**Kick-off: dual syringe infusion pump**

Research labs ask us for a bench pump that pushes two syringes together at a steady, very slow rate, for feeding reactors and microfluidic chips. We will build 1,000 a year, priced in the middle of the market.

**Pumping**
- Total thrust 300 N, shared equally by the two plungers.
- Travel at least 120 mm, speed up to 150 mm/min, control steps of 0.2 µm or finer.
- It only infuses. A later version will also refill and should share the main parts.
- With the power off, liquid pressure must not push the plungers back.
- It must detect a blockage and stop, and must not drive a plunger into the end of its barrel.
- One hand must free the drive for quick positioning, with no more than 20 N.

**Syringes**
- Supply two reusable syringes of at least 25 ml, see-through, fit for autoclaving at 121 °C, with male Luer lock tips to ISO 80369-7.
- Labs will also fit their own, with barrels from 5 to 30 mm.

**Place and handling**
- Housing at most 310 mm wide and 300 mm deep. Syringes may overhang one end.
- At most 210 mm high at any setting, to fit under a shelf. At most 6 kg with syringes.
- Rooms from 4 to 40 °C.
- Users wear gloves and set syringe, rate and volume on the pump.
- Spills are routine and must not reach the screen or the electrics. The pump is wiped with 70% ethanol.

**Connections**
- Mains 100 to 240 V through an IEC 60320 C14 inlet, with protective earth.
- USB, RS-232, a 15-pin control socket, and RS-485 in and out for chaining pumps.

**Our shop**
We make laboratory instruments in small batches. There is no money for large mould tools, and one person must be able to assemble a pump with hand tools.

# The design

**What the numbers ask of the drive**

The brief wants 300 N, so I rate the drive at 334 N. With two 30 ml syringes of 22.6 mm bore, that is 167 N on 401 mm² each, or 4.2 bar. The steps are the harder target. At 0.2 µm a step and 3,200 microsteps a motor turn, a motor turn may advance the pusher by 0.64 mm at most.

A 3/8-24 screw has a lead of 1.058 mm. Coupled directly, it gives 0.33 µm a step, which is too coarse. A motor and encoder in line are also 54 mm long. With a coupling of about 20 mm and a bearing block of about 15 mm in place of my 33 mm end block, the drive grows from 275 to about 331 mm, past the 310 mm limit. So the NEMA 17 motor goes below the deck and drives the screw through a GT2 belt, 20 teeth to 40. That gives 1.058 / 6,400 = 0.165 µm. At 150 mm/min the motor turns at 283 rpm.

A ball screw would need less torque, but liquid pressure could drive it backwards. This thread's lead angle is 2.2°, against a friction angle of nearly 6° even at a coefficient of 0.1, so it holds with the power off.

**Keeping the thrust out of the sheet metal**

One pusher serves both syringes, so they move together. I keep screw and rods above the deck. A screw below it would need a slot as long as the travel, open to spills.

The plungers push well above the screw. With 30 mm barrels the lever is 31.7 mm, so the couple is 334 × 31.7 = 10.6 N·m. Two 6 mm rods carry it through four PTFE-lined bushes, whose centres are 15 mm apart on each rod. The bushes see 10,600 / 15 = 706 N at each end. At a friction of 0.1 that adds 141 N to a first approximation, so the nut must push with about 475 N. Screw torque is 475 N × 4.4 mm × tan(2.2° + 8.5°) = 0.39 N·m, taking a thread friction of 0.15. The motor gives half of that, 0.2 N·m, out of a rated 0.42.

Near a block, one rod may take its whole half of the couple: 5.3 N·m over a section modulus of 21 mm³, or 252 MPa. I make the rods of 420 stainless, hardened and ground, which also suits the bushes.

The barrel flanges bear on the holder block at the right. If the screw's thrust bearing sat in the left block, the rods, deck and rails would have to carry the full thrust back. I put it in the holder. The screw runs through a web of the block, and a lock nut on its 6 mm pilot draws a thrust bearing against that web. The screw is then in tension and cannot buckle: 475 N on the M6 section of 20 mm² is 24 MPa. The left end floats in its bearing. The couple remains, so two aluminium angles, 25 × 20 × 3 mm, tie the blocks under the deck. If they took all of it they would see about 18 MPa.

Between the blocks there are 178.5 mm. The pusher takes 25, the stop collar 7 and a bearing lip 1.1, which leaves 145.4 mm of travel. With blocks of 33 and 63.5 mm the drive is 275 mm long, and that sets the housing's width.

**Letting go with one hand**

With a full nut, running back 120 mm at 150 mm/min takes 48 s. I use a bronze half nut on a sliding steel carrier instead. Pinching two tabs on top of the pusher moves it 3.5 mm, and its crests then clear the screw by 0.67 mm at the closest point. The spring gives 9 N closed and 14 N open. With friction I expect up to 16 N at the tabs.

An ordinary 60° thread would wedge the half nut open under load. I cut a buttress form with a 3° load flank, so the thrust pushes the nut outward with only 475 × tan 3° = 25 N, against the spring and about 47 N of flank friction. The other flank has a 45° ramp that leads the nut back in.

**Holding glass from 5 to 30 mm**

Each barrel lies in a 90° vee, 13 mm deep. One bent steel bar with four rubber pads presses both barrels, and one knob tightens it. Two separate clamps would double the handling. Upright, the bar reaches down to 21 mm barrels. Turned over, its humps reach into the vees and hold barrels down to about 3 mm. A thumb nut keeps the bar on the knob and spins off by hand for this.

The supplied syringes are borosilicate glass, which stands the autoclave. Barrel and plunger are ground as a pair with 0.006 mm of clearance, and the wetted fit is the seal. The Luer tip is 316 stainless, cemented on behind an O-ring.

A slit collar on the front rod is set so that the pusher meets it before the plunger bottoms. The motor then stalls, its encoder count falls behind, and the controller stops. A blocked line is detected in the same way.

**A housing that sheds spills**

A moulded shell needs the tool we cannot buy. The cover is one bent sheet of 1.2 mm steel with 3 mm side walls welded on, then powder coated. Low dams, 3.5 mm high, stand before and behind the deck, so a spill runs off at the ends and not onto the screen or the rear sockets. O-rings squeezed from 1.5 to 1.2 mm seal the belt opening and the eight screw holes. The screen is a 4.3 inch resistive type, which works with gloves, under a bonded film that closes its window.

The base is a zinc-plated tray. Its rear wall holds the inlet and has openings for the circuit board's sockets. Slots in floor and wall let out the heat of the enclosed 24 V supply. Earth studs bond both halves.

At 1,000 a year, laser cutting and bending suit the sheet parts, which need one thickness per part and screw holes clear of the bends. The three blocks are milled from 6061 aluminium and anodised, with inside corners to suit the cutter. Screw, knob and tips are turned. Only the small rubber pads need a mould. Motor, belt, pulleys, bearings, bushes, display and supply are bought. Holder and pusher block also have tapped holes for the refill version's brackets.

**Putting it together**

The drive is built on the bench: screw, rods, pusher and collar between the blocks, then thrust bearing and lock nut through the pocket under the holder. It is held on the deck by screws that come up through the rails. The motor, already on its bracket, hooks into the slack belt and slides to tension it. Display and lamp follow. The base is wired separately, then laid behind the upturned cover while five leads are joined. These have 240 mm of free length for that purpose. The base then closes the housing, and feet, syringes and clamp go on.

**Check against the brief**

- Thrust: to be tested; on paper the motor has a margin of about 2. Ground glass weeps slightly under pressure, so the supplied syringes need a lower force limit and miss the 300 N: they need a tighter seal, or the buyer must be asked to take less. The plungers share the thrust equally only while both lines resist alike; that stays open too.
- Travel: met, 145 mm, or 141 mm where a 4 mm barrel flange stands in the collar's way. Steps: met, 0.165 µm. Speed: to be tested at full thrust.
- Holding with power off: met by the thread angle.
- Blockage and end stop: to be tested, including the collar's grip on its rod. The motor can stall at about twice the rated push, so its current limit must be worked out from that grip.
- Release: 16 N expected; to be tested. After a stall the motor must reverse before the tabs are pinched. Under full thrust the flanks add 47 − 25 = 22 N, and the carrier's face rubbing in its pocket about 47 N more, which misses the 20 N, so the controller must do this by itself; with the power off it stays open.
- Syringes: 30 ml, met. See-through: not shown, since grinding frosts the glass; if the plunger can't be read through the wet bore, that must be polished. Barrels 5 to 30 mm: the clamp holds them all, but a 5 mm barrel has under 20 mm² of bore, where 167 N makes over 80 bar and could burst it. The controller must therefore limit the motor's current to what one syringe of the size set can bear alone, since a single blocked line draws the whole thrust onto its plunger. This costs thin syringes thrust; how low a force it can hold has to be tested before any pump ships, and if that is too high the pusher needs a force sensor. Autoclaving: to be tested on the cemented tip.
- Luer lock: drawn to the standard; to be gauged.
- Width 279 mm and depth about 260 mm over the inlet switch: met. Height: met, 157 mm clamped on the supplied syringes and 186 mm as the clamp stud leaves its thread.
- Mass: estimated at 5.3 kg with syringes; to be weighed.
- Room temperatures, spills and ethanol: to be tested. First the screw's left bearing, which opens into the belt well, must change from metal shields to rubber seals.
- Mains inlet: provided. Data sockets: their openings are drawn, but the sockets aren't in the model yet. Earth continuity has to be tested on every pump.
- Glove use: the resistive screen allows it; to be tested on knob and tabs. The software to set syringe, rate and volume isn't shown.
- Refill version: partly met. The mounting holes are there, but pulling back loads the ramped side of the thread, which tends to push the half nut open, so that version may need its own screw and nut.
- Tooling: met. Assembly by one person: to be tried.
- Price: not costed.

Two smaller weak spots remain. The thread has about 0.23 mm of play, which the user takes up by priming at fast forward. The half nut may also land crest on crest, and then drops in within a fraction of a turn.

design.py (build123d, millimetres) builds the pieces and their assembly, and ends with product, the parts list, where each made piece names the folder of its shop programs. Its other words: bodies: what moves as one, the first standing still; joins: how the copies of a body hold; joints: a tree, each at 0 in the pose drawn; after: joints that move first; holds_by: the pair that keeps a setting, or hand, or load; loose: taken away before the rest moves; stops: copies that meet at the end of a range; couples: gears, screws, belts and cables; followers: pushed along until they touch; springs: their two ends; order: each copy with the way it comes from, and how far; show: about six seconds of the product at work; comes_out: pulls right out; pushed: stays until it is moved on; in_place: wound, tied or threaded where it sits; yearly: how many are made in a year; spec: the ratings, loads, sizes and flows of such a product; harnesses: wires and cables with their ends, holds and runs, cut to length. Part 1 of 2:

FILE: design.py
"""Dual syringe infusion pump. The lead screw runs along x at y = 0."""
from math import cos, pi, radians, sin, sqrt, tan

from build123d import *


# Housing
SHEET, PLATE = 1.2, 2  # the two steel gauges; each is bent at an inside radius of one thickness
HALF_W, SIDE_T = 136.5, 3  # half the width between the side walls, and their thickness
BOTTOM, DECK, BACK_Y = 10, 88, 67
CHIN_Y, NOSE_R, SLOPE = -180, 21, 23.5
CREST_Y, DAM_W, DAM_H = -71, 7, 3.5  # spill dams before and behind the deck
EDGE_R = 1.5
LIP_Z, WALL_Z = 69, 83  # the cover's rear lip laps the base's rear wall
LIP_SCREWS, LIP_HOLE = [(-70, 76), (70, 76)], 4
FEET = [(x, y) for x in (-127.5, 127.5) for y in (-163, 51)]
LUG_W, LUG_L, LUG_X = 18, 20, 9
LUGS = [(s * (HALF_W - LUG_X), y) for s in (-1, 1) for y in (-140, 15)]
BASE_GAP = 0.4
FLOOR, WALL_Y, CEILING, CREST_Z = BOTTOM + SHEET, BACK_Y - SHEET, DECK - SHEET, DECK + DAM_H
RISE = tan(radians(SLOPE))
NOSE = (CREST_Z - BOTTOM - RISE * (CREST_Y - CHIN_Y)) / (1 + RISE)  # the chin runs out at 45 degrees to meet the slope
COVER_SKIN = [(CHIN_Y, BOTTOM), (CHIN_Y - NOSE, BOTTOM + NOSE), (CREST_Y, CREST_Z), (CREST_Y + DAM_W, DECK),
              (BACK_Y - DAM_W, DECK), (BACK_Y, CREST_Z), (BACK_Y, LIP_Z)]
COVER_RADII = [NOSE_R, 2 * SHEET, SHEET, SHEET, 2 * SHEET]
BASE_SKIN = [(CHIN_Y + 2, FLOOR), (WALL_Y - SHEET, FLOOR), (WALL_Y - SHEET, WALL_Z)]
LUG_SKIN = [(LUG_X - LUG_L, SHEET), (LUG_X - SHEET, SHEET), (LUG_X - SHEET, LUG_L)]

# Front panel, about the middle of the screen
SCREEN_DOWN = 61.5  # from the crest, down the slope
PANEL = Pos(0, CREST_Y, CREST_Z) * Rot(SLOPE, 0, 0) * Pos(0, -SCREEN_DOWN)
BEZEL, BEZEL_OPENING, BEZEL_T, FILM_T = (143, 104.5, 13), (116.5, 78, 4), 0.5, 0.25
WINDOW = (119, 80.5, 1)
GASKET, GASKET_T, DISPLAY_GAP, DISPLAY_T = (128, 89.5, 4.5), 4, 3, 2
DISPLAY_STUDS = [(x, y) for x in (-68, 68) for y in (-34, 34)]
DISPLAY_SOCKET = (0, 30, -12.7)
LAMP_AT, LAMP_HOLE, LAMP_L = (103, 38), 4, 10

# Drive; heights in the blocks are above the deck
BLOCK_W, BLOCK_H, BEVEL, BREAK = 114, 36, 2.5, 0.6
DRIVE_L, END_L, HOLDER_L = 275, 33, 63.5
END_X, HOLDER_X = END_L - DRIVE_L / 2, DRIVE_L / 2 - HOLDER_L
ROD_D, ROD_PLAY, ROD_Y, ROD_Z = 6, 0.02, 48.5, 27
RODS = [(-ROD_Y, ROD_Z), (ROD_Y, ROD_Z)]
ROD_IN_END, ROD_IN_HOLDER, SEAT_EXTRA = 12, 51.5, (1, 2)  # seats are reamed and drilled so much deeper
ROD_L = HOLDER_X - END_X + ROD_IN_END + ROD_IN_HOLDER
SCREW_D, LEAD, SCREW_Z = 9.525, 25.4 / 24, 12.5  # 3/8-24; left-handed, so that its drag draws the nut shut
# buttress form: thrust bears on the steep flank, and a 45 degree ramp on the other leads the half nut in
THREAD_FLANK, THREAD_DEPTH, THREAD_ROOT, THREAD_RAMP, NUT_BORE = 3, 0.75, 0.6, 0.3, 8.3
RAMP_FOOT = THREAD_ROOT / 2 + (THREAD_DEPTH - THREAD_RAMP) * tan(radians(THREAD_FLANK))
SHOULDER_L, RELIEF_D, RELIEF_L = 3, 7.8, 2.5
JOURNAL_D, BEARING_D, BEARING_W, BEARING_LIP = 8, 16, 5, 1.1  # flanged ball bearing F688
BEARING_SEAT = BEARING_D - 0.01  # M7
FREE_END, JOURNAL_PLAY, DRIVE_STUB, TAIL_STUB = 1, 0.02, 26.5, 5.5  # the driven end floats in its bearing
# the fixed end: a lock nut draws both its bearings against a web of the holder, which so takes the thrust itself
PILOT_D, PILOT_L, PILOT_THREAD, THRUST_D, THRUST_W, THRUST_WASHER = 6, 17.5, 9.8, 12, 4.5, 1.6  # thrust ball bearing F6-12M
THRUST_X, THRUST_ROOM, THRUST_ROOM_H = 7.5, (27, 32, 5.5), 23.5
SCREW_X = END_X + BEARING_LIP + FREE_END
SCREW_L = HOLDER_X - BEARING_LIP - SCREW_X
SCREW_END = SCREW_L + TAIL_STUB + PILOT_L
FLAT, FLAT_L = 0.5, 18  # under the pulley's set screw
WELL_X, WELL, WELL_DEPTH = -END_L / 2, (19, 41, 5.5), 28.5  # room for the pulley
CORD, GLAND_H, GLAND_W, WELL_GLAND, SEAL_BORE, SEAL_SEAT = 1.5, 1.2, 2, (24, 46, 8), 6, 9.5  # O-rings round the deck's openings
RAIL_L, RAIL_W, RAIL_H, RAIL_T, RAIL_Y, RAIL_GAUGE = 271, 25, 20, 3, 36, 19  # two angles under the deck tie the blocks
END_SCREWS = [(x, y) for x in (-13, -25) for y in (-RAIL_Y, RAIL_Y)]  # the first pair holds the motor bracket too
END_LOCKS, LOCK_SINK = [(-6, y) for y, _ in RODS], 14  # set screws from below
HOLDER_SCREWS = [(x, y) for x in (8, 55.5) for y in (-RAIL_Y, RAIL_Y)]
DECK_SCREWS = [(END_X + x, y) for x, y in END_SCREWS] + [(HOLDER_X + x, y) for x, y in HOLDER_SCREWS]
RAIL_HOLES = sorted({s * x for x, _ in DECK_SCREWS for s in (-1, 1)})  # alike from both ends, so that one rail serves both sides
MOTOR_TEETH, SCREW_TEETH, CENTRES, BELT_LEAN = 20, 40, 48.6, 20  # GT2 belt of 79 teeth
MOTOR_X, PULLEY_X = -106, -113
MOTOR_Y, MOTOR_Z = CENTRES * sin(radians(BELT_LEAN)), DECK + SCREW_Z - CENTRES * cos(radians(BELT_LEAN))
MOTOR_HOLES = [(a, b) for a in (-15.5, 15.5) for b in (-15.5, 15.5)]  # NEMA 17
MOTOR_SOCKETS = [(0, -26, -35), (0, -26, -49)]  # windings and encoder
BRACKET_W, BRACKET_NOTCH, NOTCH_DEPTH, TENSION = 94, 52, 7, 8  # the bracket slides rearward to tension the belt
BRACKET_SCREWS, BRACKET_TOP = [(y, x - MOTOR_X) for x, y in DECK_SCREWS[:2]], CEILING - RAIL_T - MOTOR_Z
BRACKET_SKIN = [(-18.5, BRACKET_TOP), (0, BRACKET_TOP), (0, -23)]

# Pusher, from its pushing face
PUSHER_X, PUSHER_L, PUSHER_LOW, PUSHER_TOP = 10, 25, 2, 54
TAB_L, TAB_W, TAB_H, TAB_HOLLOW, TAB_R = 20, 12, 15, 0.8, 1
TAB_X, MOVING_TAB_Y, FIXED_TAB_Y, TAB_LIFT = -14.5, -26, 12.5, 0.4
PAIR, TAB_HOLE_Y = (-3.5, 3.5), -1.5  # screws of the tabs and the half nut
BRACKET_HOLE, SPARE_HOLE, PASS_HOLE = (-8, 40), (-19.5, 15), (35, 18)  # for the fittings of sister models
BUSH_D, BUSH_BORE, BUSH_L = 8, 6.03, 10  # PTFE-lined, as pressed in; two on each rod
LID_T, LID_W, LID_TOP, SCREW_PASS = 3, 86, 51, 11
LID_SCREWS = [(-36, 9), (-36, 28), (-12, 9), (36, 9), (36, 44)]
CARRIER_T, SLIDE_PLAY, RELEASE, CUTTER_R, CHAMBER_Y = 14.8, 0.1, 3.5, 3.4, -7  # pocket and thread run in PTFE grease
BEAM_FRONT, BEAM_LOW, BEAM_TOP, LEG_LOW, LEG_FRONT, LEG_BACK, NECK_W = -38.5, 34, 46, 5, 16, 26, 8
NECK_Y = MOVING_TAB_Y + TAB_HOLE_Y
POCKET_X = TAB_X + CARRIER_T / 2 + SLIDE_PLAY
NUT_H, GRIP, NECK_GRIP = 13, 4.5, 10.5
SCREW_TURNS = [(PUSHER_X + TAB_X - SCREW_X) % LEAD + k * LEAD for k in range(-2, int((SCREW_L - SHOULDER_L - RELIEF_L / 2) / LEAD))]
NUT_TURNS = [(k + 0.5) * LEAD for k in range(-8, 7)]
SPRING_D, SPRING_WIRE, SPRING_COILS, SPRING_FREE, SPRING_L, SPRING_Z = 7, 0.8, 13, 33, 26, 40
SPRING_Y, SPRING_BORE = LEG_BACK + RELEASE - SPRING_L, SPRING_D + 0.5
COLLAR_D, COLLAR_W, COLLAR_SLIT, COLLAR_BOLT, COLLAR_SEAT, COLLAR_SINK, COLLAR_TURN = 15, 7, 0.8, 5, 2.3, 5, 20
COLLAR_HINGE, SAW_D = 1.5, 50  # the slit runs on past the bore and leaves this web

# Syringe seats and clamp
VEE_Y, VEE_DEPTH, VEE_BREAK = 32, 13, 1
ROD_LOCKS = [(x, y) for x in (10, 47) for y in (-ROD_Y, ROD_Y)]
HOLDER_HOLE = (8.5, 17)  # for the flange bracket of sister models
CLAMP_X, CLAMP_L, HUMP_W, HUMP_H, WING = 26, 50, 13, 13, 9
CLAMP_WINDOW, CLAMP_CORNER = (13, 13, 2), 3
PADS = [(x, y) for y in (-VEE_Y, VEE_Y) for x in (-17, 17)]
PAD_D, PAD_H, PAD_NECK, PAD_BORE, DOME_D, DOME_H, SQUEEZE = 9.5, 6, 5.5, 3, 8, 3, 0.7
KNOB_D, KNOB_H, KNURL_H, KNOB_NECK, KNOB_FOOT, KNOB_FOOT_H = 15.5, 19, 12, 10, 13, 4.5
KNURLS, KNURL_DEPTH = 60, 0.2
KNOB_THREAD, STUD_L, STUD_IN, KNOB_TAPPED, CLAMP_LIFT = 6, 50, 8, BLOCK_H - THRUST_ROOM_H, 24
# a thumb nut locks against the knob's boss, and spins off by hand when the bar is to be turned over
BOSS_D, BOSS_H, BOSS_HOLE, LOCK_NUT_H = 8.5, PLATE + 0.4, 9, 4.4
HALF_CLAMP = [(VEE_Y - HUMP_W / 2 - HUMP_H, 0), (VEE_Y - HUMP_W / 2, HUMP_H), (VEE_Y + HUMP_W / 2, HUMP_H),
              (VEE_Y + HUMP_W / 2 + WING, HUMP_H - WING)]
CLAMP_SKIN = [(-y, z) for y, z in HALF_CLAMP[::-1]] + HALF_CLAMP
CLAMP_RADII = [2 * PLATE, 2 * PLATE, PLATE, PLATE, 2 * PLATE, 2 * PLATE]

# Glass syringe of 30 ml, from the flange's bearing face
BARREL_D, BORE, BARREL_L, BARREL_END, FLANGE_D, FLANGE_T = 27, 22.6, 114, 4, 34, 4
NIPPLE_D, NIPPLE_L, NIPPLE_IN, NIPPLE_BORE = 7, 9.5, 5, 2
# the marks count from the floor; they only graze the glass, and take a fired stain
MILLILITRES, TICK_W, TICK_DEPTHS = 30, 0.8, (0.2, 0.08)
TICKS = [(BARREL_L - BARREL_END - ml * 4000 / (pi * BORE ** 2), TICK_DEPTHS[ml % 5 > 0]) for ml in range(MILLILITRES + 1)]
# barrel and plunger are a matched pair, whose wetted fit is the seal
PLUNGER_L, PLUNGER_PLAY, PLUNGER_WALL, BUTTON_D, BUTTON_T, STEM_D, STEM_L = 144, 0.006, 1.8, 27, 3, 18, 22.5
HUB_D, HUB_L, WAIST_D, WAIST_L, SPIGOT_D, SPIGOT_L, PRESS, LOCK_L = 10, 7.7, 9, 0.8, 8.4, 2.5, 0.04, 8
SOCKET_D, TIP_SEAL, TIP_GLAND = NIPPLE_D + 0.3, (2.5, 1), (4.6, 0.8)  # an O-ring keeps the liquid from the cement
LUER_TIP, LUER_TAPER, LUER_L, LUER_BORE = 3.96, 0.06, 7.8, 1.8  # ISO 80369-7 male Luer
LOCK_THREAD, LOCK_CREST, LOCK_PITCH, LOCK_ROOT, LOCK_FLANK = 8, 7, 2.5, 1.3, 25  # ISO 80369-7 lock, two starts
HUB_Z = BARREL_L + NIPPLE_L - NIPPLE_IN
SYRINGE_Z = DECK + BLOCK_H - VEE_DEPTH + BARREL_D / sqrt(2)
CLAMP_Z = SYRINGE_Z + BARREL_D / 2 + PAD_H - SQUEEZE + PLATE - HUMP_H

# Electrics
BOARD, PCB_T, BOARD_X, STANDOFF_H = (170, 80), 1.6, -25, 8
BOARD_Y, BOARD_Z = WALL_Y - SHEET - 0.6 - BOARD[1] / 2, BOTTOM + STANDOFF_H
BOARD_HOLES = [(-80, 33), (-28, 33), (33, 33), (80, 33), (-55, -34), (55, -34)]
STANDOFFS = [(BOARD_X + x, BOARD_Y + y) for x, y in BOARD_HOLES]
PORTS = {"I/O": (-54, 41, 14), "RS-232": (-6, 33, 14), "USB": (20, 14, 13), "RS-485 in": (47, 15, 15), "RS-485 out": (65, 15, 15)}
# the RS-485 ports are six-way modular jacks
PORT_PEGS = [(PORTS[name][0] + s * span / 2, BOARD[1] / 2 - back) for s in (-1, 1) for name, span, back in (
    ("I/O", 33.3, 9.12), ("RS-232", 25, 9.12), ("RS-485 in", 12, 4.26), ("RS-485 out", 12, 4.26))]
PLUGS, PLUG_Y = {"Supply": 70, "Motor": 0, "Encoder": -18, "Display": 25, "Lamp": 40}, -34
SUPPLY_X, SUPPLY_Y, SUPPLY_THREAD = 73, -90, 2  # a screw that goes deeper could touch live parts
SUPPLY_HOLES = [(x, y) for x in (-31, 31) for y in (-37, 37)]
TERMINALS = {name: (33 - 9.5 * k, 41, 17) for k, name in enumerate(["L", "N", "PE", "-V", "+V"])}
INLET_X, INLET_Z, INLET_CUT, INLET_SCREWS = 100, 41, (27.5, 47.5, 2), (-20, 20)  # IEC 60320 C14
WALL_NUTS = LIP_SCREWS + [(INLET_X + x, INLET_Z) for x in INLET_SCREWS]
VENT_W, VENT_PITCH = 3, 10
INLET_TABS = {"L": (-7, 14), "N": (7, 14), "PE": (0, -11.5)}
BASE_EARTH, COVER_EARTH, INLET_EARTH, RING_T = (122, -15), (0, 10), (72, 8), 0.8
TIE_MOUNTS, MOUNT_H = [(0, -20), (25, -20), (45, 10)], 4
TAPPED = {3: (7, 9), 4: (10, 12.5), 6: (10, 13)}  # blind holes: depth of thread and of tap drill
TAP_DRILL, CLEAR = {2.5: 2.05, 3: 2.5, 4: 3.3, 6: 5}, {2.5: 2.9, 3: 3.4, 4: 4.5, 6: 6.6}
PLAIN_WASHER, SPRING_WASHER = (9, 4.3, 0.8), (7.6, 4.1, 0.9)  # M4
HEAD_BORE, COUNTERSINK, CHAMFER, WASHER_T, CLINCH_HOLE = 6, 6.8, 0.4, 1, {3: 4.2, 4: 5.4}

UP, DOWN, LEFT, RIGHT, FRONT, REAR = (0, 0, 1), (0, 0, -1), (-1, 0, 0), (1, 0, 0), (0, -1, 0), (0, 1, 0)
ON, UNDER = (Align.CENTER, Align.CENTER, Align.MIN), (Align.CENTER, Align.CENTER, Align.MAX)


def at(x, y, z, way=UP):
    """A place whose z axis points the given way."""
    return Plane((x, y, z), z_dir=way).location


def folded(skin, radii, thickness):
    """Section of a bent sheet; the metal lies to the right of its skin."""
    with BuildSketch() as section:
        with BuildLine():
            FilletPolyline(*skin, radius=radii)
            offset(amount=thickness, side=Side.RIGHT)
        make_face()
    return section.sketch


def rounded(corners):
    """A polygon; a third number rounds that corner."""
    with BuildSketch() as shape:
        Polygon(*[c[:2] for c in corners], align=None)
        for x, y, r in (c for c in corners if len(c) == 3):
            fillet(shape.vertices().sort_by_distance((x, y, 0))[0], r)
    return shape.sketch


def turned(profile):
    """A round body from its (radius, z) corners."""
    with BuildPart() as body:
        with BuildSketch(Plane.XZ):
            add(rounded(profile))
        revolve(axis=Axis.Z)
    return body.part


def blind_hole(d, drill, depth, drilled):
    """A hole that is tapped or reamed to d, with the drill's point below."""
    return turned([(0, 0), (0, -drilled - drill / 2 / tan(radians(70))), (drill / 2, -drilled), (drill / 2, -depth), (d / 2, -depth), (d / 2, 0)])


def tapped(d):
    return blind_hole(d, TAP_DRILL[d], *TAPPED[d])


def rod_seat(depth):
    return blind_hole(ROD_D, ROD_D - 0.2, *[depth + extra for extra in SEAT_EXTRA])


def sealed_hole():
    """A tapped hole under the seat of an O-ring."""
    with BuildPart() as hole:
        Cylinder(SEAL_SEAT / 2, GLAND_H, align=UNDER)
        add(Pos(0, 0, -GLAND_H) * tapped(4))
    return hole.part


def groove(section, lead, lefthand=False):
    """One turn of a thread's groove, from its (radius, z) corners."""
    with BuildPart() as turn:
        with BuildLine():
            Helix(lead, lead, section[0][0], lefthand=lefthand)
        with BuildSketch(Plane.XZ):
            Polygon(*section, align=None)
        sweep(is_frenet=True)
    return turn.part


def buttress(crest_d, side):
    """side is 1 for the screw's groove and -1 for the nut's."""
    half, knee, top = THREAD_ROOT / 2, THREAD_DEPTH - THREAD_RAMP, THREAD_DEPTH + 0.03
    form = [(0, -half), (top, -half - top * tan(radians(THREAD_FLANK))), (top, RAMP_FOOT + top - knee), (knee, RAMP_FOOT), (0, half)]
    return groove([(crest_d / 2 + side * (h - THREAD_DEPTH), side * z) for h, z in form], LEAD, lefthand=True)


def block_section(low, top):
    half = BLOCK_W / 2
    return rounded([(-half, low), (half, low), (half, top - BEVEL), (half - BEVEL, top), (BEVEL - half, top), (-half, top - BEVEL)])


# Housing

def make_cover():
    with BuildPart() as cover:
        with BuildSketch(Plane.YZ):
            add(folded(COVER_SKIN, COVER_RADII, SHEET))
        extrude(amount=HALF_W, both=True)
        with BuildSketch(Plane(PANEL)):
            RectangleRounded(*WINDOW)
            with Locations(LAMP_AT):
                Circle(LAMP_HOLE / 2)
        extrude(amount=-SHEET, mode=Mode.SUBTRACT)
        with BuildSketch(Plane.XY.offset(DECK)):
            with Locations((END_X + WELL_X, 0)):
                RectangleRounded(*WELL)
            with Locations(*DECK_SCREWS):
                Circle(CLEAR[4] / 2)
        extrude(amount=-SHEET, mode=Mode.SUBTRACT)
        with Locations(*[at(x, BACK_Y, z, REAR) for x, z in LIP_SCREWS]):
            Hole(LIP_HOLE / 2, SHEET)
    return cover.part


def side_outline():
    bends = [(*corner, r) for corner, r in zip(COVER_SKIN[1:], COVER_RADII)]
    bends[2:4] = [(y, z, 3) for y, z, _ in bends[2:4]]  # room for the rounding cutter at the dams' feet
    return rounded([(BACK_Y, BOTTOM), *bends[::-1], COVER_SKIN[0]])


def make_side(hand):
    """hand is -1 for the left wall and 1 for the right."""
    with BuildPart() as side:
        with BuildSketch(Plane.YZ):
            add(side_outline())
        extrude(amount=hand * SIDE_T)
        outside = side.faces().sort_by(Axis((0, 0, 0), (hand, 0, 0)))[-1]
        fillet(outside.edges(), EDGE_R)
    return side.part


def make_foot_lug():
    with BuildPart() as lug:
        with BuildSketch(Plane.YZ):
            add(folded(LUG_SKIN, [SHEET], SHEET))
        extrude(amount=LUG_W / 2, both=True)
        Hole(CLINCH_HOLE[4] / 2)
    return lug.part


def floor_holes():
    with BuildSketch() as holes:
        with Locations(*FEET):
            Circle(CLINCH_HOLE[4] / 2)
        with Locations(*LUGS):
            Circle(2.75)  # wide, for the welded lugs
        with Locations(*STANDOFFS):
            Circle(CLINCH_HOLE[3] / 2)
        with Locations((SUPPLY_X, SUPPLY_Y)), Locations(*SUPPLY_HOLES):
            Circle(CLEAR[3] / 2)
        with Locations((BOARD_X, SUPPLY_Y)), GridLocations(VENT_PITCH, 0, 10, 1):
            SlotOverall(40, VENT_W, rotation=90)  # air inlets
    return holes.sketch


def wall_holes():
    with BuildSketch() as holes:
        with Locations((INLET_X, INLET_Z)):
            RectangleRounded(*INLET_CUT)
        with Locations(*WALL_NUTS):
            Circle(CLINCH_HOLE[3] / 2)
        for x, width, height in PORTS.values():
            with Locations((BOARD_X + x, BOARD_Z + PCB_T - 0.7 + height / 2)):
                RectangleRounded(width, height, 1)
        with Locations((BOARD_X, 54)), GridLocations(VENT_PITCH, 0, 14, 1):
            SlotOverall(20, VENT_W, rotation=90)  # air outlets
    return holes.sketch


def make_base():
    with BuildPart() as base:
        with BuildSketch(Plane.YZ):
            add(folded(BASE_SKIN, [SHEET], SHEET))
        extrude(amount=HALF_W - BASE_GAP, both=True)
        extrude(Plane.XY.offset(BOTTOM) * floor_holes(), SHEET, mode=Mode.SUBTRACT)
        extrude(Plane.XZ.offset(-WALL_Y) * wall_holes(), SHEET, mode=Mode.SUBTRACT)
    return base.part


def make_bezel():
    with BuildPart() as bezel:
        with BuildSketch():
            RectangleRounded(*BEZEL)
            RectangleRounded(*BEZEL_OPENING, mode=Mode.SUBTRACT)
        extrude(amount=BEZEL_T)
    return bezel.part


def make_screen_film():
    with BuildPart() as film:
        with BuildSketch():
            RectangleRounded(*BEZEL)
        extrude(amount=FILM_T)
    return film.part


def make_display_gasket():
    with BuildPart() as gasket:
        with BuildSketch():
            RectangleRounded(*GASKET)
            RectangleRounded(*WINDOW, mode=Mode.SUBTRACT)
        extrude(amount=GASKET_T)
    return gasket.part


def make_controller_board():
    with BuildPart() as board:
        Box(*BOARD, PCB_T, align=ON)
        with Locations(*BOARD_HOLES, *PORT_PEGS):
            Hole(1.6)
    return board.part


# Drive

def make_end_block():
    with BuildPart() as block:
        with BuildSketch(Plane.YZ):
            add(block_section(0, BLOCK_H))
        extrude(amount=-END_L)
        chamfer(block.faces().sort_by(Axis.X)[-1].edges(), BREAK)
        with BuildSketch(), Locations((WELL_X, 0)):
            RectangleRounded(*WELL)
        extrude(amount=WELL_DEPTH, mode=Mode.SUBTRACT)
        with BuildSketch(), Locations((WELL_X, 0)):
            length, width, r = WELL_GLAND
            RectangleRounded(length + GLAND_W, width + GLAND_W, r + GLAND_W / 2)
            RectangleRounded(length - GLAND_W, width - GLAND_W, r - GLAND_W / 2, mode=Mode.SUBTRACT)
        extrude(amount=GLAND_H, mode=Mode.SUBTRACT)
        with Locations(at(0, 0, SCREW_Z, RIGHT)):
            Hole(BEARING_SEAT / 2, -WELL_X)
        with Locations(*[at(0, y, z, RIGHT) for y, z in RODS]):
            add(rod_seat(ROD_IN_END), mode=Mode.SUBTRACT)
        with Locations(*[at(x, y, 0, DOWN) for x, y in END_LOCKS]):
            CounterBoreHole(2, CLEAR[4] / 2, LOCK_SINK, ROD_Z)
        with Locations(*[at(x, y, 0, DOWN) for x, y in END_SCREWS]):
            add(sealed_hole(), mode=Mode.SUBTRACT)
    return block.part


def holder_section():
    with BuildSketch() as section:
        add(block_section(0, BLOCK_H))
        with Locations((-VEE_Y, BLOCK_H), (VEE_Y, BLOCK_H)):
            RegularPolygon(VEE_DEPTH, 4, mode=Mode.SUBTRACT)
    return section.sketch


def make_holder_block():
    with BuildPart() as block:
        with BuildSketch(Plane.YZ):
            add(holder_section())
        extrude(amount=HOLDER_L)
        chamfer(block.faces().sort_by(Axis.X)[0].edges(), VEE_BREAK)
        with BuildSketch(), Locations((THRUST_X + THRUST_ROOM[0] / 2, 0)):
            RectangleRounded(*THRUST_ROOM)
        extrude(amount=THRUST_ROOM_H, mode=Mode.SUBTRACT)
        with Locations(at(0, 0, SCREW_Z, LEFT)):
            CounterBoreHole(BEARING_D / 2 - 0.25, BEARING_SEAT / 2, BEARING_W - 0.5, BEARING_W)
            Hole(CLEAR[6] / 2, THRUST_X)
        with Locations(*[at(0, y, z, LEFT) for y, z in RODS]):
            add(rod_seat(ROD_IN_HOLDER), mode=Mode.SUBTRACT)
        with Locations(*[(x, y, BLOCK_H) for x, y in ROD_LOCKS]):
            Hole(2, BLOCK_H - ROD_Z)
        with Locations((CLAMP_X, 0)):
            Hole(KNOB_THREAD / 2)
        with Locations(*[at(x, y, 0, DOWN) for x, y in HOLDER_SCREWS]):
            add(sealed_hole(), mode=Mode.SUBTRACT)
        with Locations(*[at(HOLDER_HOLE[0], s * BLOCK_W / 2, HOLDER_HOLE[1], (0, s, 0)) for s in (-1, 1)]):
            add(tapped(4), mode=Mode.SUBTRACT)
    return block.part


def make_deck_rail():
    with BuildPart() as rail:
        with BuildSketch(Plane.YZ):
            Rectangle(RAIL_W, RAIL_T, align=Align.MIN)
            Rectangle(RAIL_T, RAIL_H, align=Align.MIN)
        extrude(amount=RAIL_L / 2, both=True)
        with Locations(*[(x, RAIL_GAUGE) for x in RAIL_HOLES]):
            Hole(CLEAR[4] / 2)
    return rail.part


def make_guide_rod():
    with BuildPart() as rod:
        Cylinder((ROD_D - ROD_PLAY) / 2, ROD_L, align=ON)
        chamfer(rod.edges().filter_by(GeomType.CIRCLE), BREAK)
    return rod.part


def make_lead_screw():
    turn = buttress(SCREW_D, 1)
    with BuildPart() as screw:
        with Locations((0, 0, SCREW_L + TAIL_STUB)):
            Cylinder((JOURNAL_D - JOURNAL_PLAY) / 2, DRIVE_STUB + SCREW_L + TAIL_STUB, align=UNDER)
            Cylinder((PILOT_D - JOURNAL_PLAY) / 2, PILOT_L, align=ON)
        rims = screw.edges().sort_by(Axis.Z)
        chamfer([rims[0], rims[-1]], BREAK)
        Cylinder(SCREW_D / 2, SCREW_L, align=ON)
        with Locations((0, 0, SCREW_L - SHOULDER_L - RELIEF_L)):
            add(ring(2 * SCREW_D, RELIEF_D, RELIEF_L), mode=Mode.SUBTRACT)
        with Locations((JOURNAL_D - FLAT, 0, -DRIVE_STUB)):
            Box(JOURNAL_D, JOURNAL_D, FLAT_L, align=ON, mode=Mode.SUBTRACT)
        with Locations(*[(0, 0, z) for z in SCREW_TURNS]):
            add(turn, mode=Mode.SUBTRACT)
    return screw.part


def motor_holes():
    with BuildSketch() as holes, Locations((-MOTOR_Y, 0)):
        Circle(22.5 / 2)  # NEMA 17 pilot
        with Locations(*MOTOR_HOLES):
            Circle(CLEAR[3] / 2)
    return holes.sketch


def make_motor_bracket():
    with BuildPart() as bracket:
        with BuildSketch(Plane.YZ):
            add(folded(BRACKET_SKIN, [2 * PLATE], PLATE))
        extrude(amount=BRACKET_W / 2, both=True)
        with BuildSketch(Plane.XZ):
            add(motor_holes())
            with Locations((0, BRACKET_TOP)):
                RectangleRounded(BRACKET_NOTCH, 2 * NOTCH_DEPTH, PLATE)
        extrude(amount=END_L, mode=Mode.SUBTRACT)
        with BuildSketch(Plane.XY.offset(BRACKET_TOP)), Locations(*BRACKET_SCREWS):
            SlotCenterToCenter(TENSION, CLEAR[4])
        extrude(amount=-PLATE, mode=Mode.SUBTRACT)
    return bracket.part


# Pusher

def carrier_outline():
    front, back, r = NECK_Y - NECK_W / 2, NECK_Y + NECK_W / 2, CUTTER_R
    return rounded([(BEAM_FRONT, BEAM_LOW), (LEG_FRONT, BEAM_LOW, r), (LEG_FRONT, LEG_LOW), (LEG_BACK, LEG_LOW, r + 0.3),
                    (LEG_BACK, BEAM_TOP, r + 0.3), (back, BEAM_TOP, r), (back, PUSHER_TOP + TAB_LIFT), (front, PUSHER_TOP + TAB_LIFT),
                    (front, BEAM_TOP, r), (BEAM_FRONT, BEAM_TOP)])


def pocket_outline():
    nose, front, back, end = BEAM_FRONT - CUTTER_R, NECK_Y - NECK_W / 2, NECK_Y + NECK_W / 2 + RELEASE + 0.3, LEG_BACK + RELEASE
    low, beam, top, r = LEG_LOW - SLIDE_PLAY, BEAM_LOW - SLIDE_PLAY, BEAM_TOP + SLIDE_PLAY, CUTTER_R
    return rounded([(nose, beam, r), (CHAMBER_Y, beam, r), (CHAMBER_Y, low, r), (end, low, r), (end, top, r), (back, top, r),
                    (back, PUSHER_TOP + 5, r), (front, PUSHER_TOP + 5, r), (front, top, r), (nose, top, r)])


def lid_outline(play, low):
    half, top = LID_W / 2 - play, LID_TOP - play
    return rounded([(-half, low), (half, low), (half, top, 5.5), (-half, top, 5.5)])


def make_pusher_block():
    with BuildPart() as block:
        with BuildSketch(Plane.YZ):
            add(block_section(PUSHER_LOW, PUSHER_TOP))
        extrude(amount=-PUSHER_L)
        chamfer(block.faces().sort_by(Axis.X)[-1].edges(), BREAK)
        with BuildSketch(Plane.YZ.offset(-PUSHER_L)):
            add(lid_outline(0, 0))
        extrude(amount=LID_T, mode=Mode.SUBTRACT)
        with BuildSketch(Plane.YZ.offset(POCKET_X)):
            add(pocket_outline())
        extrude(amount=-PUSHER_L, mode=Mode.SUBTRACT)
        with Locations(*[at(0, y, z, RIGHT) for y, z in RODS]):
            Hole(BUSH_D / 2)
        with Locations(at(0, 0, SCREW_Z, RIGHT)):
            Hole(SCREW_PASS / 2)
        with Locations(at(0, *PASS_HOLE, RIGHT)):
            Hole(CLEAR[4] / 2)
        with Locations(*[at(TAB_X + x, FIXED_TAB_Y - TAB_HOLE_Y, 0, DOWN) for x in PAIR]):
            CounterBoreHole(CLEAR[3] / 2, HEAD_BORE / 2, PUSHER_TOP - GRIP)
        with Locations(*[at(LID_T - PUSHER_L, y, z, LEFT) for y, z in LID_SCREWS], at(SPARE_HOLE[0], -BLOCK_W / 2, SPARE_HOLE[1], FRONT)):
            add(tapped(3), mode=Mode.SUBTRACT)
        with Locations(*[at(BRACKET_HOLE[0], s * BLOCK_W / 2, BRACKET_HOLE[1], (0, s, 0)) for s in (-1, 1)]):
            add(tapped(4), mode=Mode.SUBTRACT)
    return block.part


def plate_outline():
    with BuildSketch() as outline:
        add(lid_outline(0.3, PUSHER_LOW))
        with Locations((0, SCREW_Z)):
            Circle(SCREW_PASS / 2 + 0.5, mode=Mode.SUBTRACT)
        with Locations(PASS_HOLE):
            Circle(CLEAR[4] / 2, mode=Mode.SUBTRACT)
    return outline.sketch


def make_retaining_plate():
    with BuildPart() as plate:
        with BuildSketch(Plane.YZ):
            add(plate_outline())
        extrude(amount=LID_T)
        with Locations(*[at(0, y, z, LEFT) for y, z in LID_SCREWS]):
            CounterSinkHole(CLEAR[3] / 2, COUNTERSINK / 2, counter_sink_angle=90)
    return plate.part


def make_nut_carrier():
    with BuildPart() as carrier:
        with BuildSketch(Plane.YZ):
            add(carrier_outline())
        extrude(amount=CARRIER_T / 2, both=True)
        with Locations(*[at(x, NECK_Y, BEAM_LOW, DOWN) for x in PAIR]):
            CounterBoreHole(CLEAR[3] / 2, HEAD_BORE / 2, PUSHER_TOP + TAB_LIFT - NECK_GRIP - BEAM_LOW)
        with Locations(*[at(x, LEG_BACK, SCREW_Z, REAR) for x in PAIR]):
            CounterBoreHole(CLEAR[3] / 2, HEAD_BORE / 2, LEG_BACK - LEG_FRONT - GRIP)
        with Locations(at(0, LEG_BACK, SPRING_Z, REAR)):
            Hole(SPRING_BORE / 2, LEG_BACK - SPRING_Y)
    return carrier.part


def nut_outline(front=0):
    return rounded([(front, -NUT_H / 2), (LEG_FRONT, -NUT_H / 2), (LEG_FRONT, NUT_H / 2), (front, NUT_H / 2)])


def make_half_nut():
    turn = Rot(0, 90, 0) * buttress(NUT_BORE, -1)
    with BuildPart() as nut:
        with BuildSketch(Plane.YZ):
            add(nut_outline())
            Circle(NUT_BORE / 2, mode=Mode.SUBTRACT)
        extrude(amount=CARRIER_T / 2, both=True)
        with Locations(*[(x, 0) for x in NUT_TURNS]):
            add(turn, mode=Mode.SUBTRACT)
        with Locations(*[at(x, LEG_FRONT, 0, REAR) for x in PAIR]):
            add(tapped(3), mode=Mode.SUBTRACT)
    return nut.part


def tab_outline():
    half = TAB_W / 2
    with BuildSketch() as outline:
        with BuildLine():
            Polyline((-half, 0), (half, 0), (half, TAB_H), (-half, TAB_H))
            ThreePointArc((-half, TAB_H), (TAB_HOLLOW - half, TAB_H / 2), (-half, 0))  # hollow for the finger
        make_face()
        fillet(outline.vertices(), TAB_R + 0.2)
    return outline.sketch


def make_release_tab():
    with BuildPart() as tab:
        with BuildSketch(Plane.YZ):
            add(tab_outline())
        extrude(amount=TAB_L / 2, both=True)
        fillet(tab.faces().filter_by(Axis.X).edges(), TAB_R)
        with Locations(*[at(x, TAB_HOLE_Y, 0, DOWN) for x in PAIR]):
            add(tapped(3), mode=Mode.SUBTRACT)
    return tab.part


def ring(outside, inside, height):
    return turned([(inside / 2, 0), (outside / 2, 0), (outside / 2, height), (inside / 2, height)])


def make_nut_spring():
    return ring(SPRING_D, SPRING_D - 2 * SPRING_WIRE, SPRING_L)


def make_stop_collar():
    with BuildPart() as collar:
        Cylinder(COLLAR_D / 2, COLLAR_W)
        chamfer(collar.edges().filter_by(GeomType.CIRCLE), CHAMFER)
        Hole(ROD_D / 2)
        with Locations(at(COLLAR_HINGE + (SAW_D - COLLAR_D) / 2, 0, 0, FRONT)):
            Cylinder(SAW_D / 2, COLLAR_SLIT, mode=Mode.SUBTRACT)
        with Locations(at(COLLAR_BOLT, -COLLAR_D / 2, 0, FRONT)):
            CounterBoreHole(CLEAR[2.5] / 2, COLLAR_SINK / 2, COLLAR_D / 2 - COLLAR_SEAT, COLLAR_D / 2)
            Hole(1.25)
    return collar.part


# Clamp

def make_clamp_bar():
    with BuildPart() as bar:
        with BuildSketch(Plane.YZ):
            add(folded(CLAMP_SKIN, CLAMP_RADII, PLATE))
        extrude(amount=CLAMP_L / 2, both=True)
        corners = bar.edges().filter_by(lambda e: abs(e.length - PLATE) < 0.001)
        fillet(corners, CLAMP_CORNER)
        with BuildSketch(), Locations((0, -VEE_Y), (0, VEE_Y)):
            Rectangle(CLAMP_WINDOW[0], HUMP_W)
        extrude(amount=HUMP_H, mode=Mode.SUBTRACT)
        for y in (-VEE_Y, VEE_Y):  # each window runs on down both flanks of its hump
            for s in (-1, 1):
                with BuildSketch(Plane((0, y + s * HUMP_W / 2, HUMP_H), x_dir=RIGHT, z_dir=(0, s, 1))):
                    RectangleRounded(*CLAMP_WINDOW)
                extrude(amount=-2 * PLATE, mode=Mode.SUBTRACT)
        Hole(BOSS_HOLE / 2)
        with Locations(*PADS):
            Hole(PAD_NECK / 2)
    return bar.part


def make_clamp_pad():
    with BuildPart() as pad:
        with BuildSketch(Plane.XZ):
            with BuildLine():
                Polyline((0, PLATE + DOME_H), (0, PLATE), (PAD_BORE / 2, PLATE), (PAD_BORE / 2, -PAD_H), (PAD_D / 2, -PAD_H),
                         (PAD_D / 2, 0), (PAD_NECK / 2, 0), (PAD_NECK / 2, PLATE), (DOME_D / 2, PLATE))
                TangentArc((0, PLATE + DOME_H), (DOME_D / 2, PLATE), tangent=(1, 0))
            make_face()
        revolve(axis=Axis.Z)
        fillet(pad.edges().group_by(Axis.Z)[0].sort_by(SortBy.LENGTH)[-1], 1.5)
    return pad.part


def make_clamp_knob():
    head, neck, foot = KNOB_D / 2, KNOB_NECK / 2, KNOB_FOOT / 2
    with BuildPart() as knob:
        add(turned([(0, 0), (foot - CHAMFER, 0), (foot, CHAMFER), (foot, KNOB_FOOT_H), (neck, KNOB_FOOT_H), (neck, KNOB_H - KNURL_H),
                    (head, KNOB_H - KNURL_H), (head, KNOB_H - BREAK), (head - BREAK, KNOB_H), (0, KNOB_H)]))
        add(Pos(0, 0, -BOSS_H) * ring(BOSS_D, KNOB_THREAD, BOSS_H))
        with BuildSketch(Plane.XY.offset(KNOB_H)), PolarLocations(head, KNURLS):
            RegularPolygon(KNURL_DEPTH, 4)
        extrude(amount=-KNURL_H, mode=Mode.SUBTRACT)
        with Locations(at(0, 0, 0, DOWN)):
            add(tapped(KNOB_THREAD), mode=Mode.SUBTRACT)
    return knob.part


def make_lock_nut():
    with BuildPart() as nut:
        Cylinder(KNOB_D / 2, LOCK_NUT_H, align=ON)
        chamfer(nut.edges().filter_by(GeomType.CIRCLE), CHAMFER)
        Hole(KNOB_THREAD / 2)
    return nut.part


def make_knob_stud():
    return Cylinder(KNOB_THREAD / 2, STUD_L, align=UNDER)


# Syringe

def barrel_profiles(stock=0):
    """Outside and room; stock is left in the bore and on the nipple for grinding."""
    r, tip, floor = BORE / 2 - stock, BARREL_L + NIPPLE_L + stock, BARREL_L - BARREL_END
    outer = [(0, -FLANGE_T), (FLANGE_D / 2, -FLANGE_T, 1.4), (FLANGE_D / 2, 0, 1.4), (BARREL_D / 2, 0, VEE_BREAK),
             (BARREL_D / 2, BARREL_L, 3.5), (NIPPLE_D / 2 + 2 * stock, BARREL_L, 3), (NIPPLE_D / 2 + 2 * stock, tip), (0, tip)]
    inner = [(0, -FLANGE_T - 1), (r, -FLANGE_T - 1), (r, floor, 1.2), (NIPPLE_BORE / 2, floor, 1.2), (NIPPLE_BORE / 2, tip + 1), (0, tip + 1)]
    return outer, inner


def make_syringe_barrel():
    outer, inner = barrel_profiles()
    with BuildPart() as barrel:
        add(turned(outer))
        add(turned(inner), mode=Mode.SUBTRACT)
        with Locations(*[(depth - BARREL_D / 2 - 1, 0, z) for z, depth in TICKS]):
            Box(2, BARREL_D, TICK_W, mode=Mode.SUBTRACT)
    return barrel.part


def plunger_profiles(stock=0):
    """Outside and room; stock is left on the body for grinding."""
    r, stem, w = (BORE - PLUNGER_PLAY) / 2, STEM_D / 2, PLUNGER_WALL
    outer = [(0, 0), (BUTTON_D / 2, 0, 1.4), (BUTTON_D / 2, BUTTON_T, 1.4), (stem, BUTTON_T, 2.5), (stem, STEM_L, 2),
             (r + stock, STEM_L + 3, 2), (r + stock, PLUNGER_L, 2), (0, PLUNGER_L)]
    inner = [(0, BUTTON_T), (stem - w, BUTTON_T, 3), (stem - w, STEM_L + 1, 2), (r - w, STEM_L + 4, 2), (r - w, PLUNGER_L - w, 2), (0, PLUNGER_L - w)]
    return outer, inner


def make_syringe_plunger():
    outer, inner = plunger_profiles()
    with BuildPart() as plunger:
        add(turned(outer))
        add(turned(inner), mode=Mode.SUBTRACT)
    return plunger.part


def hub_profile():
    root, spigot, waist = HUB_L + SPIGOT_L, (SPIGOT_D + PRESS) / 2, HUB_L - WAIST_L
    return [(HUB_D / 2, waist - CHAMFER), (WAIST_D / 2, waist), (WAIST_D / 2, HUB_L), (spigot, HUB_L), (spigot, root - 0.3), (spigot - 0.3, root),
            ((LUER_TIP + LUER_TAPER * LUER_L) / 2, root), (LUER_TIP / 2, root + LUER_L)]


def make_luer_tip():
    with BuildPart() as tip:
        add(turned([(0, 0), (HUB_D / 2 - CHAMFER, 0), (HUB_D / 2, CHAMFER), *hub_profile(), (0, HUB_L + SPIGOT_L + LUER_L)]))
        with Locations(at(0, 0, 0, DOWN)):
            CounterBoreHole(LUER_BORE / 2, SOCKET_D / 2, NIPPLE_IN)
            Hole(TIP_GLAND[0] / 2, NIPPLE_IN + TIP_GLAND[1])
    return tip.part


def make_luer_collar():
    r, half, wide = LOCK_THREAD / 2, LOCK_ROOT / 2, LOCK_ROOT / 2 + tan(radians(LOCK_FLANK))
    turn = groove([(r, -half), (r, half), (r - 1, wide), (r - 1, -wide)], 2 * LOCK_PITCH)
    with BuildPart() as collar:
        Cylinder(HUB_D / 2, LOCK_L, align=ON)
        chamfer(collar.edges().filter_by(GeomType.CIRCLE), CHAMFER)
        with Locations(at(0, 0, 0, DOWN)):
            CounterBoreHole(LOCK_CREST / 2, SPIGOT_D / 2, SPIGOT_L)
        for k in range(-1, 4):
            add(Pos(0, 0, k * LOCK_PITCH) * turn, mode=Mode.SUBTRACT)
    return collar.part


# Bought parts

def make_cap_screw(d, length):
    head, key = {2.5: (4.5, 2), 3: (5.5, 2.5), 4: (7, 3)}[d]
    with BuildPart() as screw:
        Cylinder(d / 2, length, align=UNDER)
        Cylinder(head / 2, d, align=ON)
        with BuildSketch(Plane.XY.offset(d)):
            RegularPolygon(key / 2, 6, major_radius=False)
        extrude(amount=-0.55 * d, mode=Mode.SUBTRACT)
    return screw.part


def make_pan_screw(length):  # M3; its cross recess is left off
    return turned([(0, -length), (1.5, -length), (1.5, 0), (2.8, 0), (2.8, 2.4, 1.3), (0, 2.4)])


def make_flush_screw(d, length, head=0):
    """A set screw, or with a head a countersunk one."""
    with BuildPart() as screw:
        Cylinder(d / 2, length, align=UNDER)
        if head:
            Cone(d / 2, head / 2, (head - d) / 2, align=UNDER)
        with BuildSketch():
            RegularPolygon(1 if head else d / 4, 6, major_radius=False)
        extrude(amount=-1.8, mode=Mode.SUBTRACT)
    return screw.part


def make_nut(d, flats, height, insert=0):
    with BuildPart() as nut:
        with BuildSketch():
            RegularPolygon(flats / 2, 6, major_radius=False)
        extrude(amount=height)
        Cylinder(flats / 2 - 0.5, height + insert, align=ON)
        Hole(d / 2)
    return nut.part


def make_clinch_nut(d, outside, height):
    shank = CLINCH_HOLE[d] / 2
    return turned([(d / 2, -0.9), (shank, -0.9), (shank, 0), (outside / 2, 0), (outside / 2, height), (d / 2, height)])


def make_weld_stud(d):
    return turned([(0, 0), (d / 2 + 0.75, 0), (d / 2 + 0.75, 1), (d / 2, 1), (d / 2, 10), (0, 10)])


def make_o_ring(bore, cord):
    return Torus((bore + cord) / 2, cord / 2)


def make_well_seal():
    """An O-ring as it lies in its groove."""
    with BuildSketch() as gland:
        RectangleRounded(*WELL_GLAND)
    with BuildPart() as seal:
        with BuildSketch(Plane.XZ), Locations((WELL_GLAND[0] / 2, 0)):
            Circle(CORD / 2)
        sweep(path=gland.wire())
    return seal.part


def make_foot():
    return turned([(2.15, 0), (2.15, -1.8), (5.3, -1.8), (5.3, -2.8), (4.5, -2.8), (4.5, -BOTTOM), (8.5, -BOTTOM, 1), (10, 0)])


def make_foot_washer():
    return turned([(2.15, -2.8), (5.3, -2.8), (5.3, -1.8), (2.15, -1.8)])


def make_bearing_outer():
    low = BEARING_LIP - BEARING_W
    return turned([(5.5, low), (BEARING_D / 2, low), (BEARING_D / 2, 0), (9, 0), (9, BEARING_LIP), (7, BEARING_LIP), (7, 0.7), (5.5, 0.7)])


def pulley_radius(teeth):
    return teeth / pi - 0.254  # GT2, over the teeth


def make_pulley(teeth, bore, hub, flange, screw):  # its second set screw is left off
    with BuildPart() as pulley:
        Cylinder(hub / 2, 7, align=ON)
        with Locations((0, 0, 7), (0, 0, 15)):
            Cylinder(flange / 2, 1, align=ON)
        with BuildSketch(Plane.XY.offset(8)):
            Circle(pulley_radius(teeth))
            with PolarLocations(pulley_radius(teeth) - 0.15, teeth):
                Circle(0.6, mode=Mode.SUBTRACT)
        extrude(amount=7)
        Hole(bore / 2)
        with Locations(at(0, 0, 3.5, LEFT)):
            Cylinder(screw / 2, hub, align=ON, mode=Mode.SUBTRACT)
    return pulley.part


def make_belt():  # teeth left off
    big, small = pulley_radius(SCREW_TEETH), pulley_radius(MOTOR_TEETH)
    s = (big - small) / CENTRES
    c = sqrt(1 - s * s)
    with BuildPart() as belt:
        with BuildSketch(Plane.YZ):
            for back, mode in ((0.63, Mode.ADD), (0, Mode.SUBTRACT)):
                a, b = big + back, small + back
                with BuildLine():
                    upper = ThreePointArc((a * c, CENTRES - a * s), (0, CENTRES + a), (-a * c, CENTRES - a * s))
                    lower = ThreePointArc((-b * c, -b * s), (0, -b), (b * c, -b * s))
                    Line(upper @ 1, lower @ 0)
                    Line(lower @ 1, upper @ 0)
                make_face(mode=mode)
        extrude(amount=3, both=True)
    return belt.part


def make_motor():
    with BuildPart() as motor:
        Box(42.3, 42.3, 40, align=UNDER)
        chamfer(motor.edges().filter_by(Axis.Z), 4.5)
        Cylinder(11, 2, align=ON)
        Cylinder(15, 54, align=UNDER)  # encoder
        with Locations(*MOTOR_SOCKETS):
            Box(16, 16, 7, align=(Align.CENTER, Align.MIN, Align.CENTER))
        Hole(2.6, 7)
        with Locations(*MOTOR_HOLES):
            Hole(1.5, 4.5)
    return motor.part


def make_motor_shaft():
    with BuildPart() as shaft:
        add(turned([(0, -6.8), (2.5, -6.8), (2.5, 24), (0, 24)]))
        with Locations((FLAT - 5, 0, 9)):
            Box(5, 5, 15, align=ON, mode=Mode.SUBTRACT)
    return shaft.part


def make_display():  # glass, white mask and carrier board as one body
    with BuildPart() as display:
        Box(WINDOW[0] - 1.5, WINDOW[1] - 1.5, SHEET + DISPLAY_GAP, align=UNDER)
        Box(95, 54, 0.2, mode=Mode.SUBTRACT)  # active area, pressed through the cover film
        with Locations((0, 0, -SHEET - DISPLAY_GAP)):
            Box(144, 90, DISPLAY_T, align=UNDER)
        with Locations(DISPLAY_SOCKET):
            Box(14, 8, 6.5, align=ON)
        with Locations(*DISPLAY_STUDS):
            Hole(1.8)
    return display.part


def make_run_lamp():
    r = LAMP_HOLE / 2 - 0.05
    return turned([(0, -LAMP_L), (r, -LAMP_L), (r, -4), (r + 0.4, -SHEET), (r, -SHEET), (r, 0), (2.6, 0), (2.6, 2.3, 2.2), (0, 2.3)])


def make_tie_mount():
    with BuildPart() as mount:
        Box(6, 7, MOUNT_H, align=ON)
        Box(6, 3.2, MOUNT_H - 1.2, align=ON, mode=Mode.SUBTRACT)
        Box(13, 13, 1.2, align=ON)
    return mount.part


def make_power_supply():  # terminal screws and their cover are left off
    with BuildPart() as supply:
        Box(82, 99, 4, align=ON)
        with Locations((0, -8.5)):
            Box(82, 82, 30, align=ON)
        with Locations(TERMINALS["PE"]):
            Box(49, 17, 17, align=UNDER)
            with GridLocations(9.5, 0, 6, 1):
                Box(1.2, 17, 7, align=ON)
        with Locations((0, -8.5, 30)), GridLocations(12, 12, 6, 6):
            Hole(3, 1)
        with Locations(*SUPPLY_HOLES):
            Hole(1.5, SUPPLY_THREAD)
    return supply.part


def make_mains_inlet():
    with BuildPart() as inlet:
        with BuildSketch():
            RectangleRounded(31, 51.5, 2)
            SlotOverall(50, 10)
        extrude(amount=3)
        with BuildSketch():
            RectangleRounded(INLET_CUT[0] - 0.4, INLET_CUT[1] - 0.4, 2.3)
        extrude(amount=-24)
        with BuildSketch(Plane.XY.offset(3)), Locations((0, -13.5)):
            Polygon((-12.3, -8.3), (12.3, -8.3), (12.3, 3.3), (7.3, 8.3), (-7.3, 8.3), (-12.3, 3.3), align=None)
        extrude(amount=-16.5, mode=Mode.SUBTRACT)
        with Locations((-7, -15.5, -15.5), (7, -15.5, -15.5), (0, -11.5, -14)):
            Box(2, 4, 15.5, align=ON)
        with Locations(*[(x, y, -24) for x, y in INLET_TABS.values()]):
            Box(0.8, 4.8, 8, align=UNDER)
        with Locations((0, 14, 3)):
            Box(19.2, 13, 18, mode=Mode.SUBTRACT)  # the rocker's well
        with Locations((0, 0.3, 3)):
            Box(23, 7, 1)  # fuse drawer
        with Locations(*[(x, 0, 3) for x in INLET_SCREWS]):
            CounterSinkHole(CLEAR[3] / 2, 3.36, counter_sink_angle=90)
    return inlet.part


def make_mains_rocker():
    with BuildPart() as rocker:
        with BuildSketch(Plane.XZ):
            Polygon((-8.2, -3), (8.2, -3), (8.8, 3.2), (0, 1.8), (-8.8, 3.2), align=None)
        extrude(amount=6.3, both=True)
    return rocker.part


PUSHER = Pos(PUSHER_X, 0, DECK)
CARRIER = PUSHER * Pos(TAB_X, 0, 0)

CLAMP = Pos(HOLDER_X + CLAMP_X, 0, CLAMP_Z)
COLLAR = Pos(PUSHER_X + COLLAR_W / 2, -ROD_Y, DECK + ROD_Z) * Rot(0, 90, 0) * Rot(0, 0, COLLAR_TURN - 90)
COLLAR_SCREW = COLLAR * at(COLLAR_BOLT, -COLLAR_SEAT, 0, FRONT)
SYRINGES = [Pos(HOLDER_X, y, SYRINGE_Z) * Rot(0, 90, 0) for y in (-VEE_Y, VEE_Y)]
BEARINGS = [at(END_X, 0, DECK + SCREW_Z, RIGHT), at(HOLDER_X, 0, DECK + SCREW_Z, LEFT)]
THRUST_BEARING = at(HOLDER_X + THRUST_X, 0, DECK + SCREW_Z, RIGHT)
MOTOR = Pos(MOTOR_X, MOTOR_Y, MOTOR_Z) * Rot(0, -90, 0)
INLET = Plane((INLET_X, WALL_Y, INLET_Z), x_dir=LEFT, z_dir=REAR).location
SUPPLY = Pos(SUPPLY_X, SUPPLY_Y, FLOOR)
EARTHS = [at(*BASE_EARTH, FLOOR), at(*COVER_EARTH, CEILING, DOWN), at(*INLET_EARTH, FLOOR)]
EARTH_STACKS = [place * Pos(0, 0, 1 + rings * RING_T) for place, rings in zip(EARTHS, (2, 1, 1))]
STUDS = [PANEL * at(x, y, -SHEET, DOWN) for x, y in DISPLAY_STUDS]

if __name__ == "__main__":
    m3x6, m3x10, m4x8, m3x8_flush = make_cap_screw(3, 6), make_cap_screw(3, 10), make_cap_screw(4, 8), make_flush_screw(3, 8, 6.72)
    tab = make_release_tab()
    assembly = Compound(children=[
        make_cover(),  # Cover-1
        Pos(-HALF_W, 0) * make_side(-1),  # Left side-1
        Pos(HALF_W, 0) * make_side(1),  # Right side-1
        *[Pos(x, y, FLOOR) * Rot(0, 0, 90 if x < 0 else -90) * make_foot_lug() for x, y in LUGS],  # Foot lug
        *[Pos(x, y, FLOOR + SHEET) * make_clinch_nut(4, 7.9, 2) for x, y in LUGS],  # Lug nut
        make_base(),  # Base-1
        *[at(x, y, BOTTOM, DOWN) * ring(*PLAIN_WASHER) for x, y in LUGS],  # Base washer
        *[at(x, y, BOTTOM - PLAIN_WASHER[2], DOWN) * m4x8 for x, y in LUGS],  # Base screw
        *[Pos(x, y, FLOOR) * make_clinch_nut(4, 7.9, 2) for x, y in FEET],  # Foot nut
        *[at(x, WALL_Y - SHEET, z, FRONT) * make_clinch_nut(3, 6.3, 1.5) for x, z in WALL_NUTS],  # Wall nut
        *[at(x, BACK_Y, z, REAR) * m3x6 for x, z in LIP_SCREWS],  # Lip screw
        *[Pos(x, y, BOTTOM) * make_foot() for x, y in FEET],  # Foot
        *[Pos(x, y, BOTTOM) * make_foot_washer() for x, y in FEET],  # Foot washer
        *[at(x, y, BOTTOM - 2.8, DOWN) * m4x8 for x, y in FEET],  # Foot screw
        PANEL * make_screen_film(),  # Screen film-1
        PANEL * Pos(0, 0, FILM_T) * make_bezel(),  # Bezel-1
        PANEL * make_display(),  # Display-1
        PANEL * Pos(0, 0, -SHEET - GASKET_T) * make_display_gasket(),  # Display gasket-1
        *[place * make_weld_stud(3) for place in STUDS],  # Display stud
        *[place * Pos(0, 0, 1) * ring(6, 3.2, DISPLAY_GAP - 1) for place in STUDS],  # Display spacer
        *[place * Pos(0, 0, DISPLAY_GAP + DISPLAY_T) * make_nut(3, 5.5, 2.4, 1.6) for place in STUDS],  # Display nut
        PANEL * Pos(*LAMP_AT) * make_run_lamp(),  # Run LED-1
        Pos(END_X, 0, DECK) * make_end_block(),  # End block-1
        Pos(HOLDER_X, 0, DECK) * make_holder_block(),  # Holder block-1
        *[Rot(0, 0, a) * Pos(0, RAIL_Y + RAIL_GAUGE, CEILING) * Rot(180, 0, 0) * make_deck_rail() for a in (180, 0)],  # Deck rail
        *[at(x, y, CEILING - RAIL_T, DOWN) * make_cap_screw(4, 12) for x, y in DECK_SCREWS[2:]],  # Deck screw
        *[at(x, y, CEILING - RAIL_T - PLATE, DOWN) * ring(*PLAIN_WASHER) for x, y in DECK_SCREWS[:2]],  # Bracket washer
        *[at(x, y, CEILING - RAIL_T - PLATE - PLAIN_WASHER[2], DOWN) * make_cap_screw(4, 16) for x, y in DECK_SCREWS[:2]],  # Bracket screw
        *[Pos(x, y, DECK + GLAND_H / 2) * make_o_ring(SEAL_BORE, CORD) for x, y in DECK_SCREWS],  # Deck seal
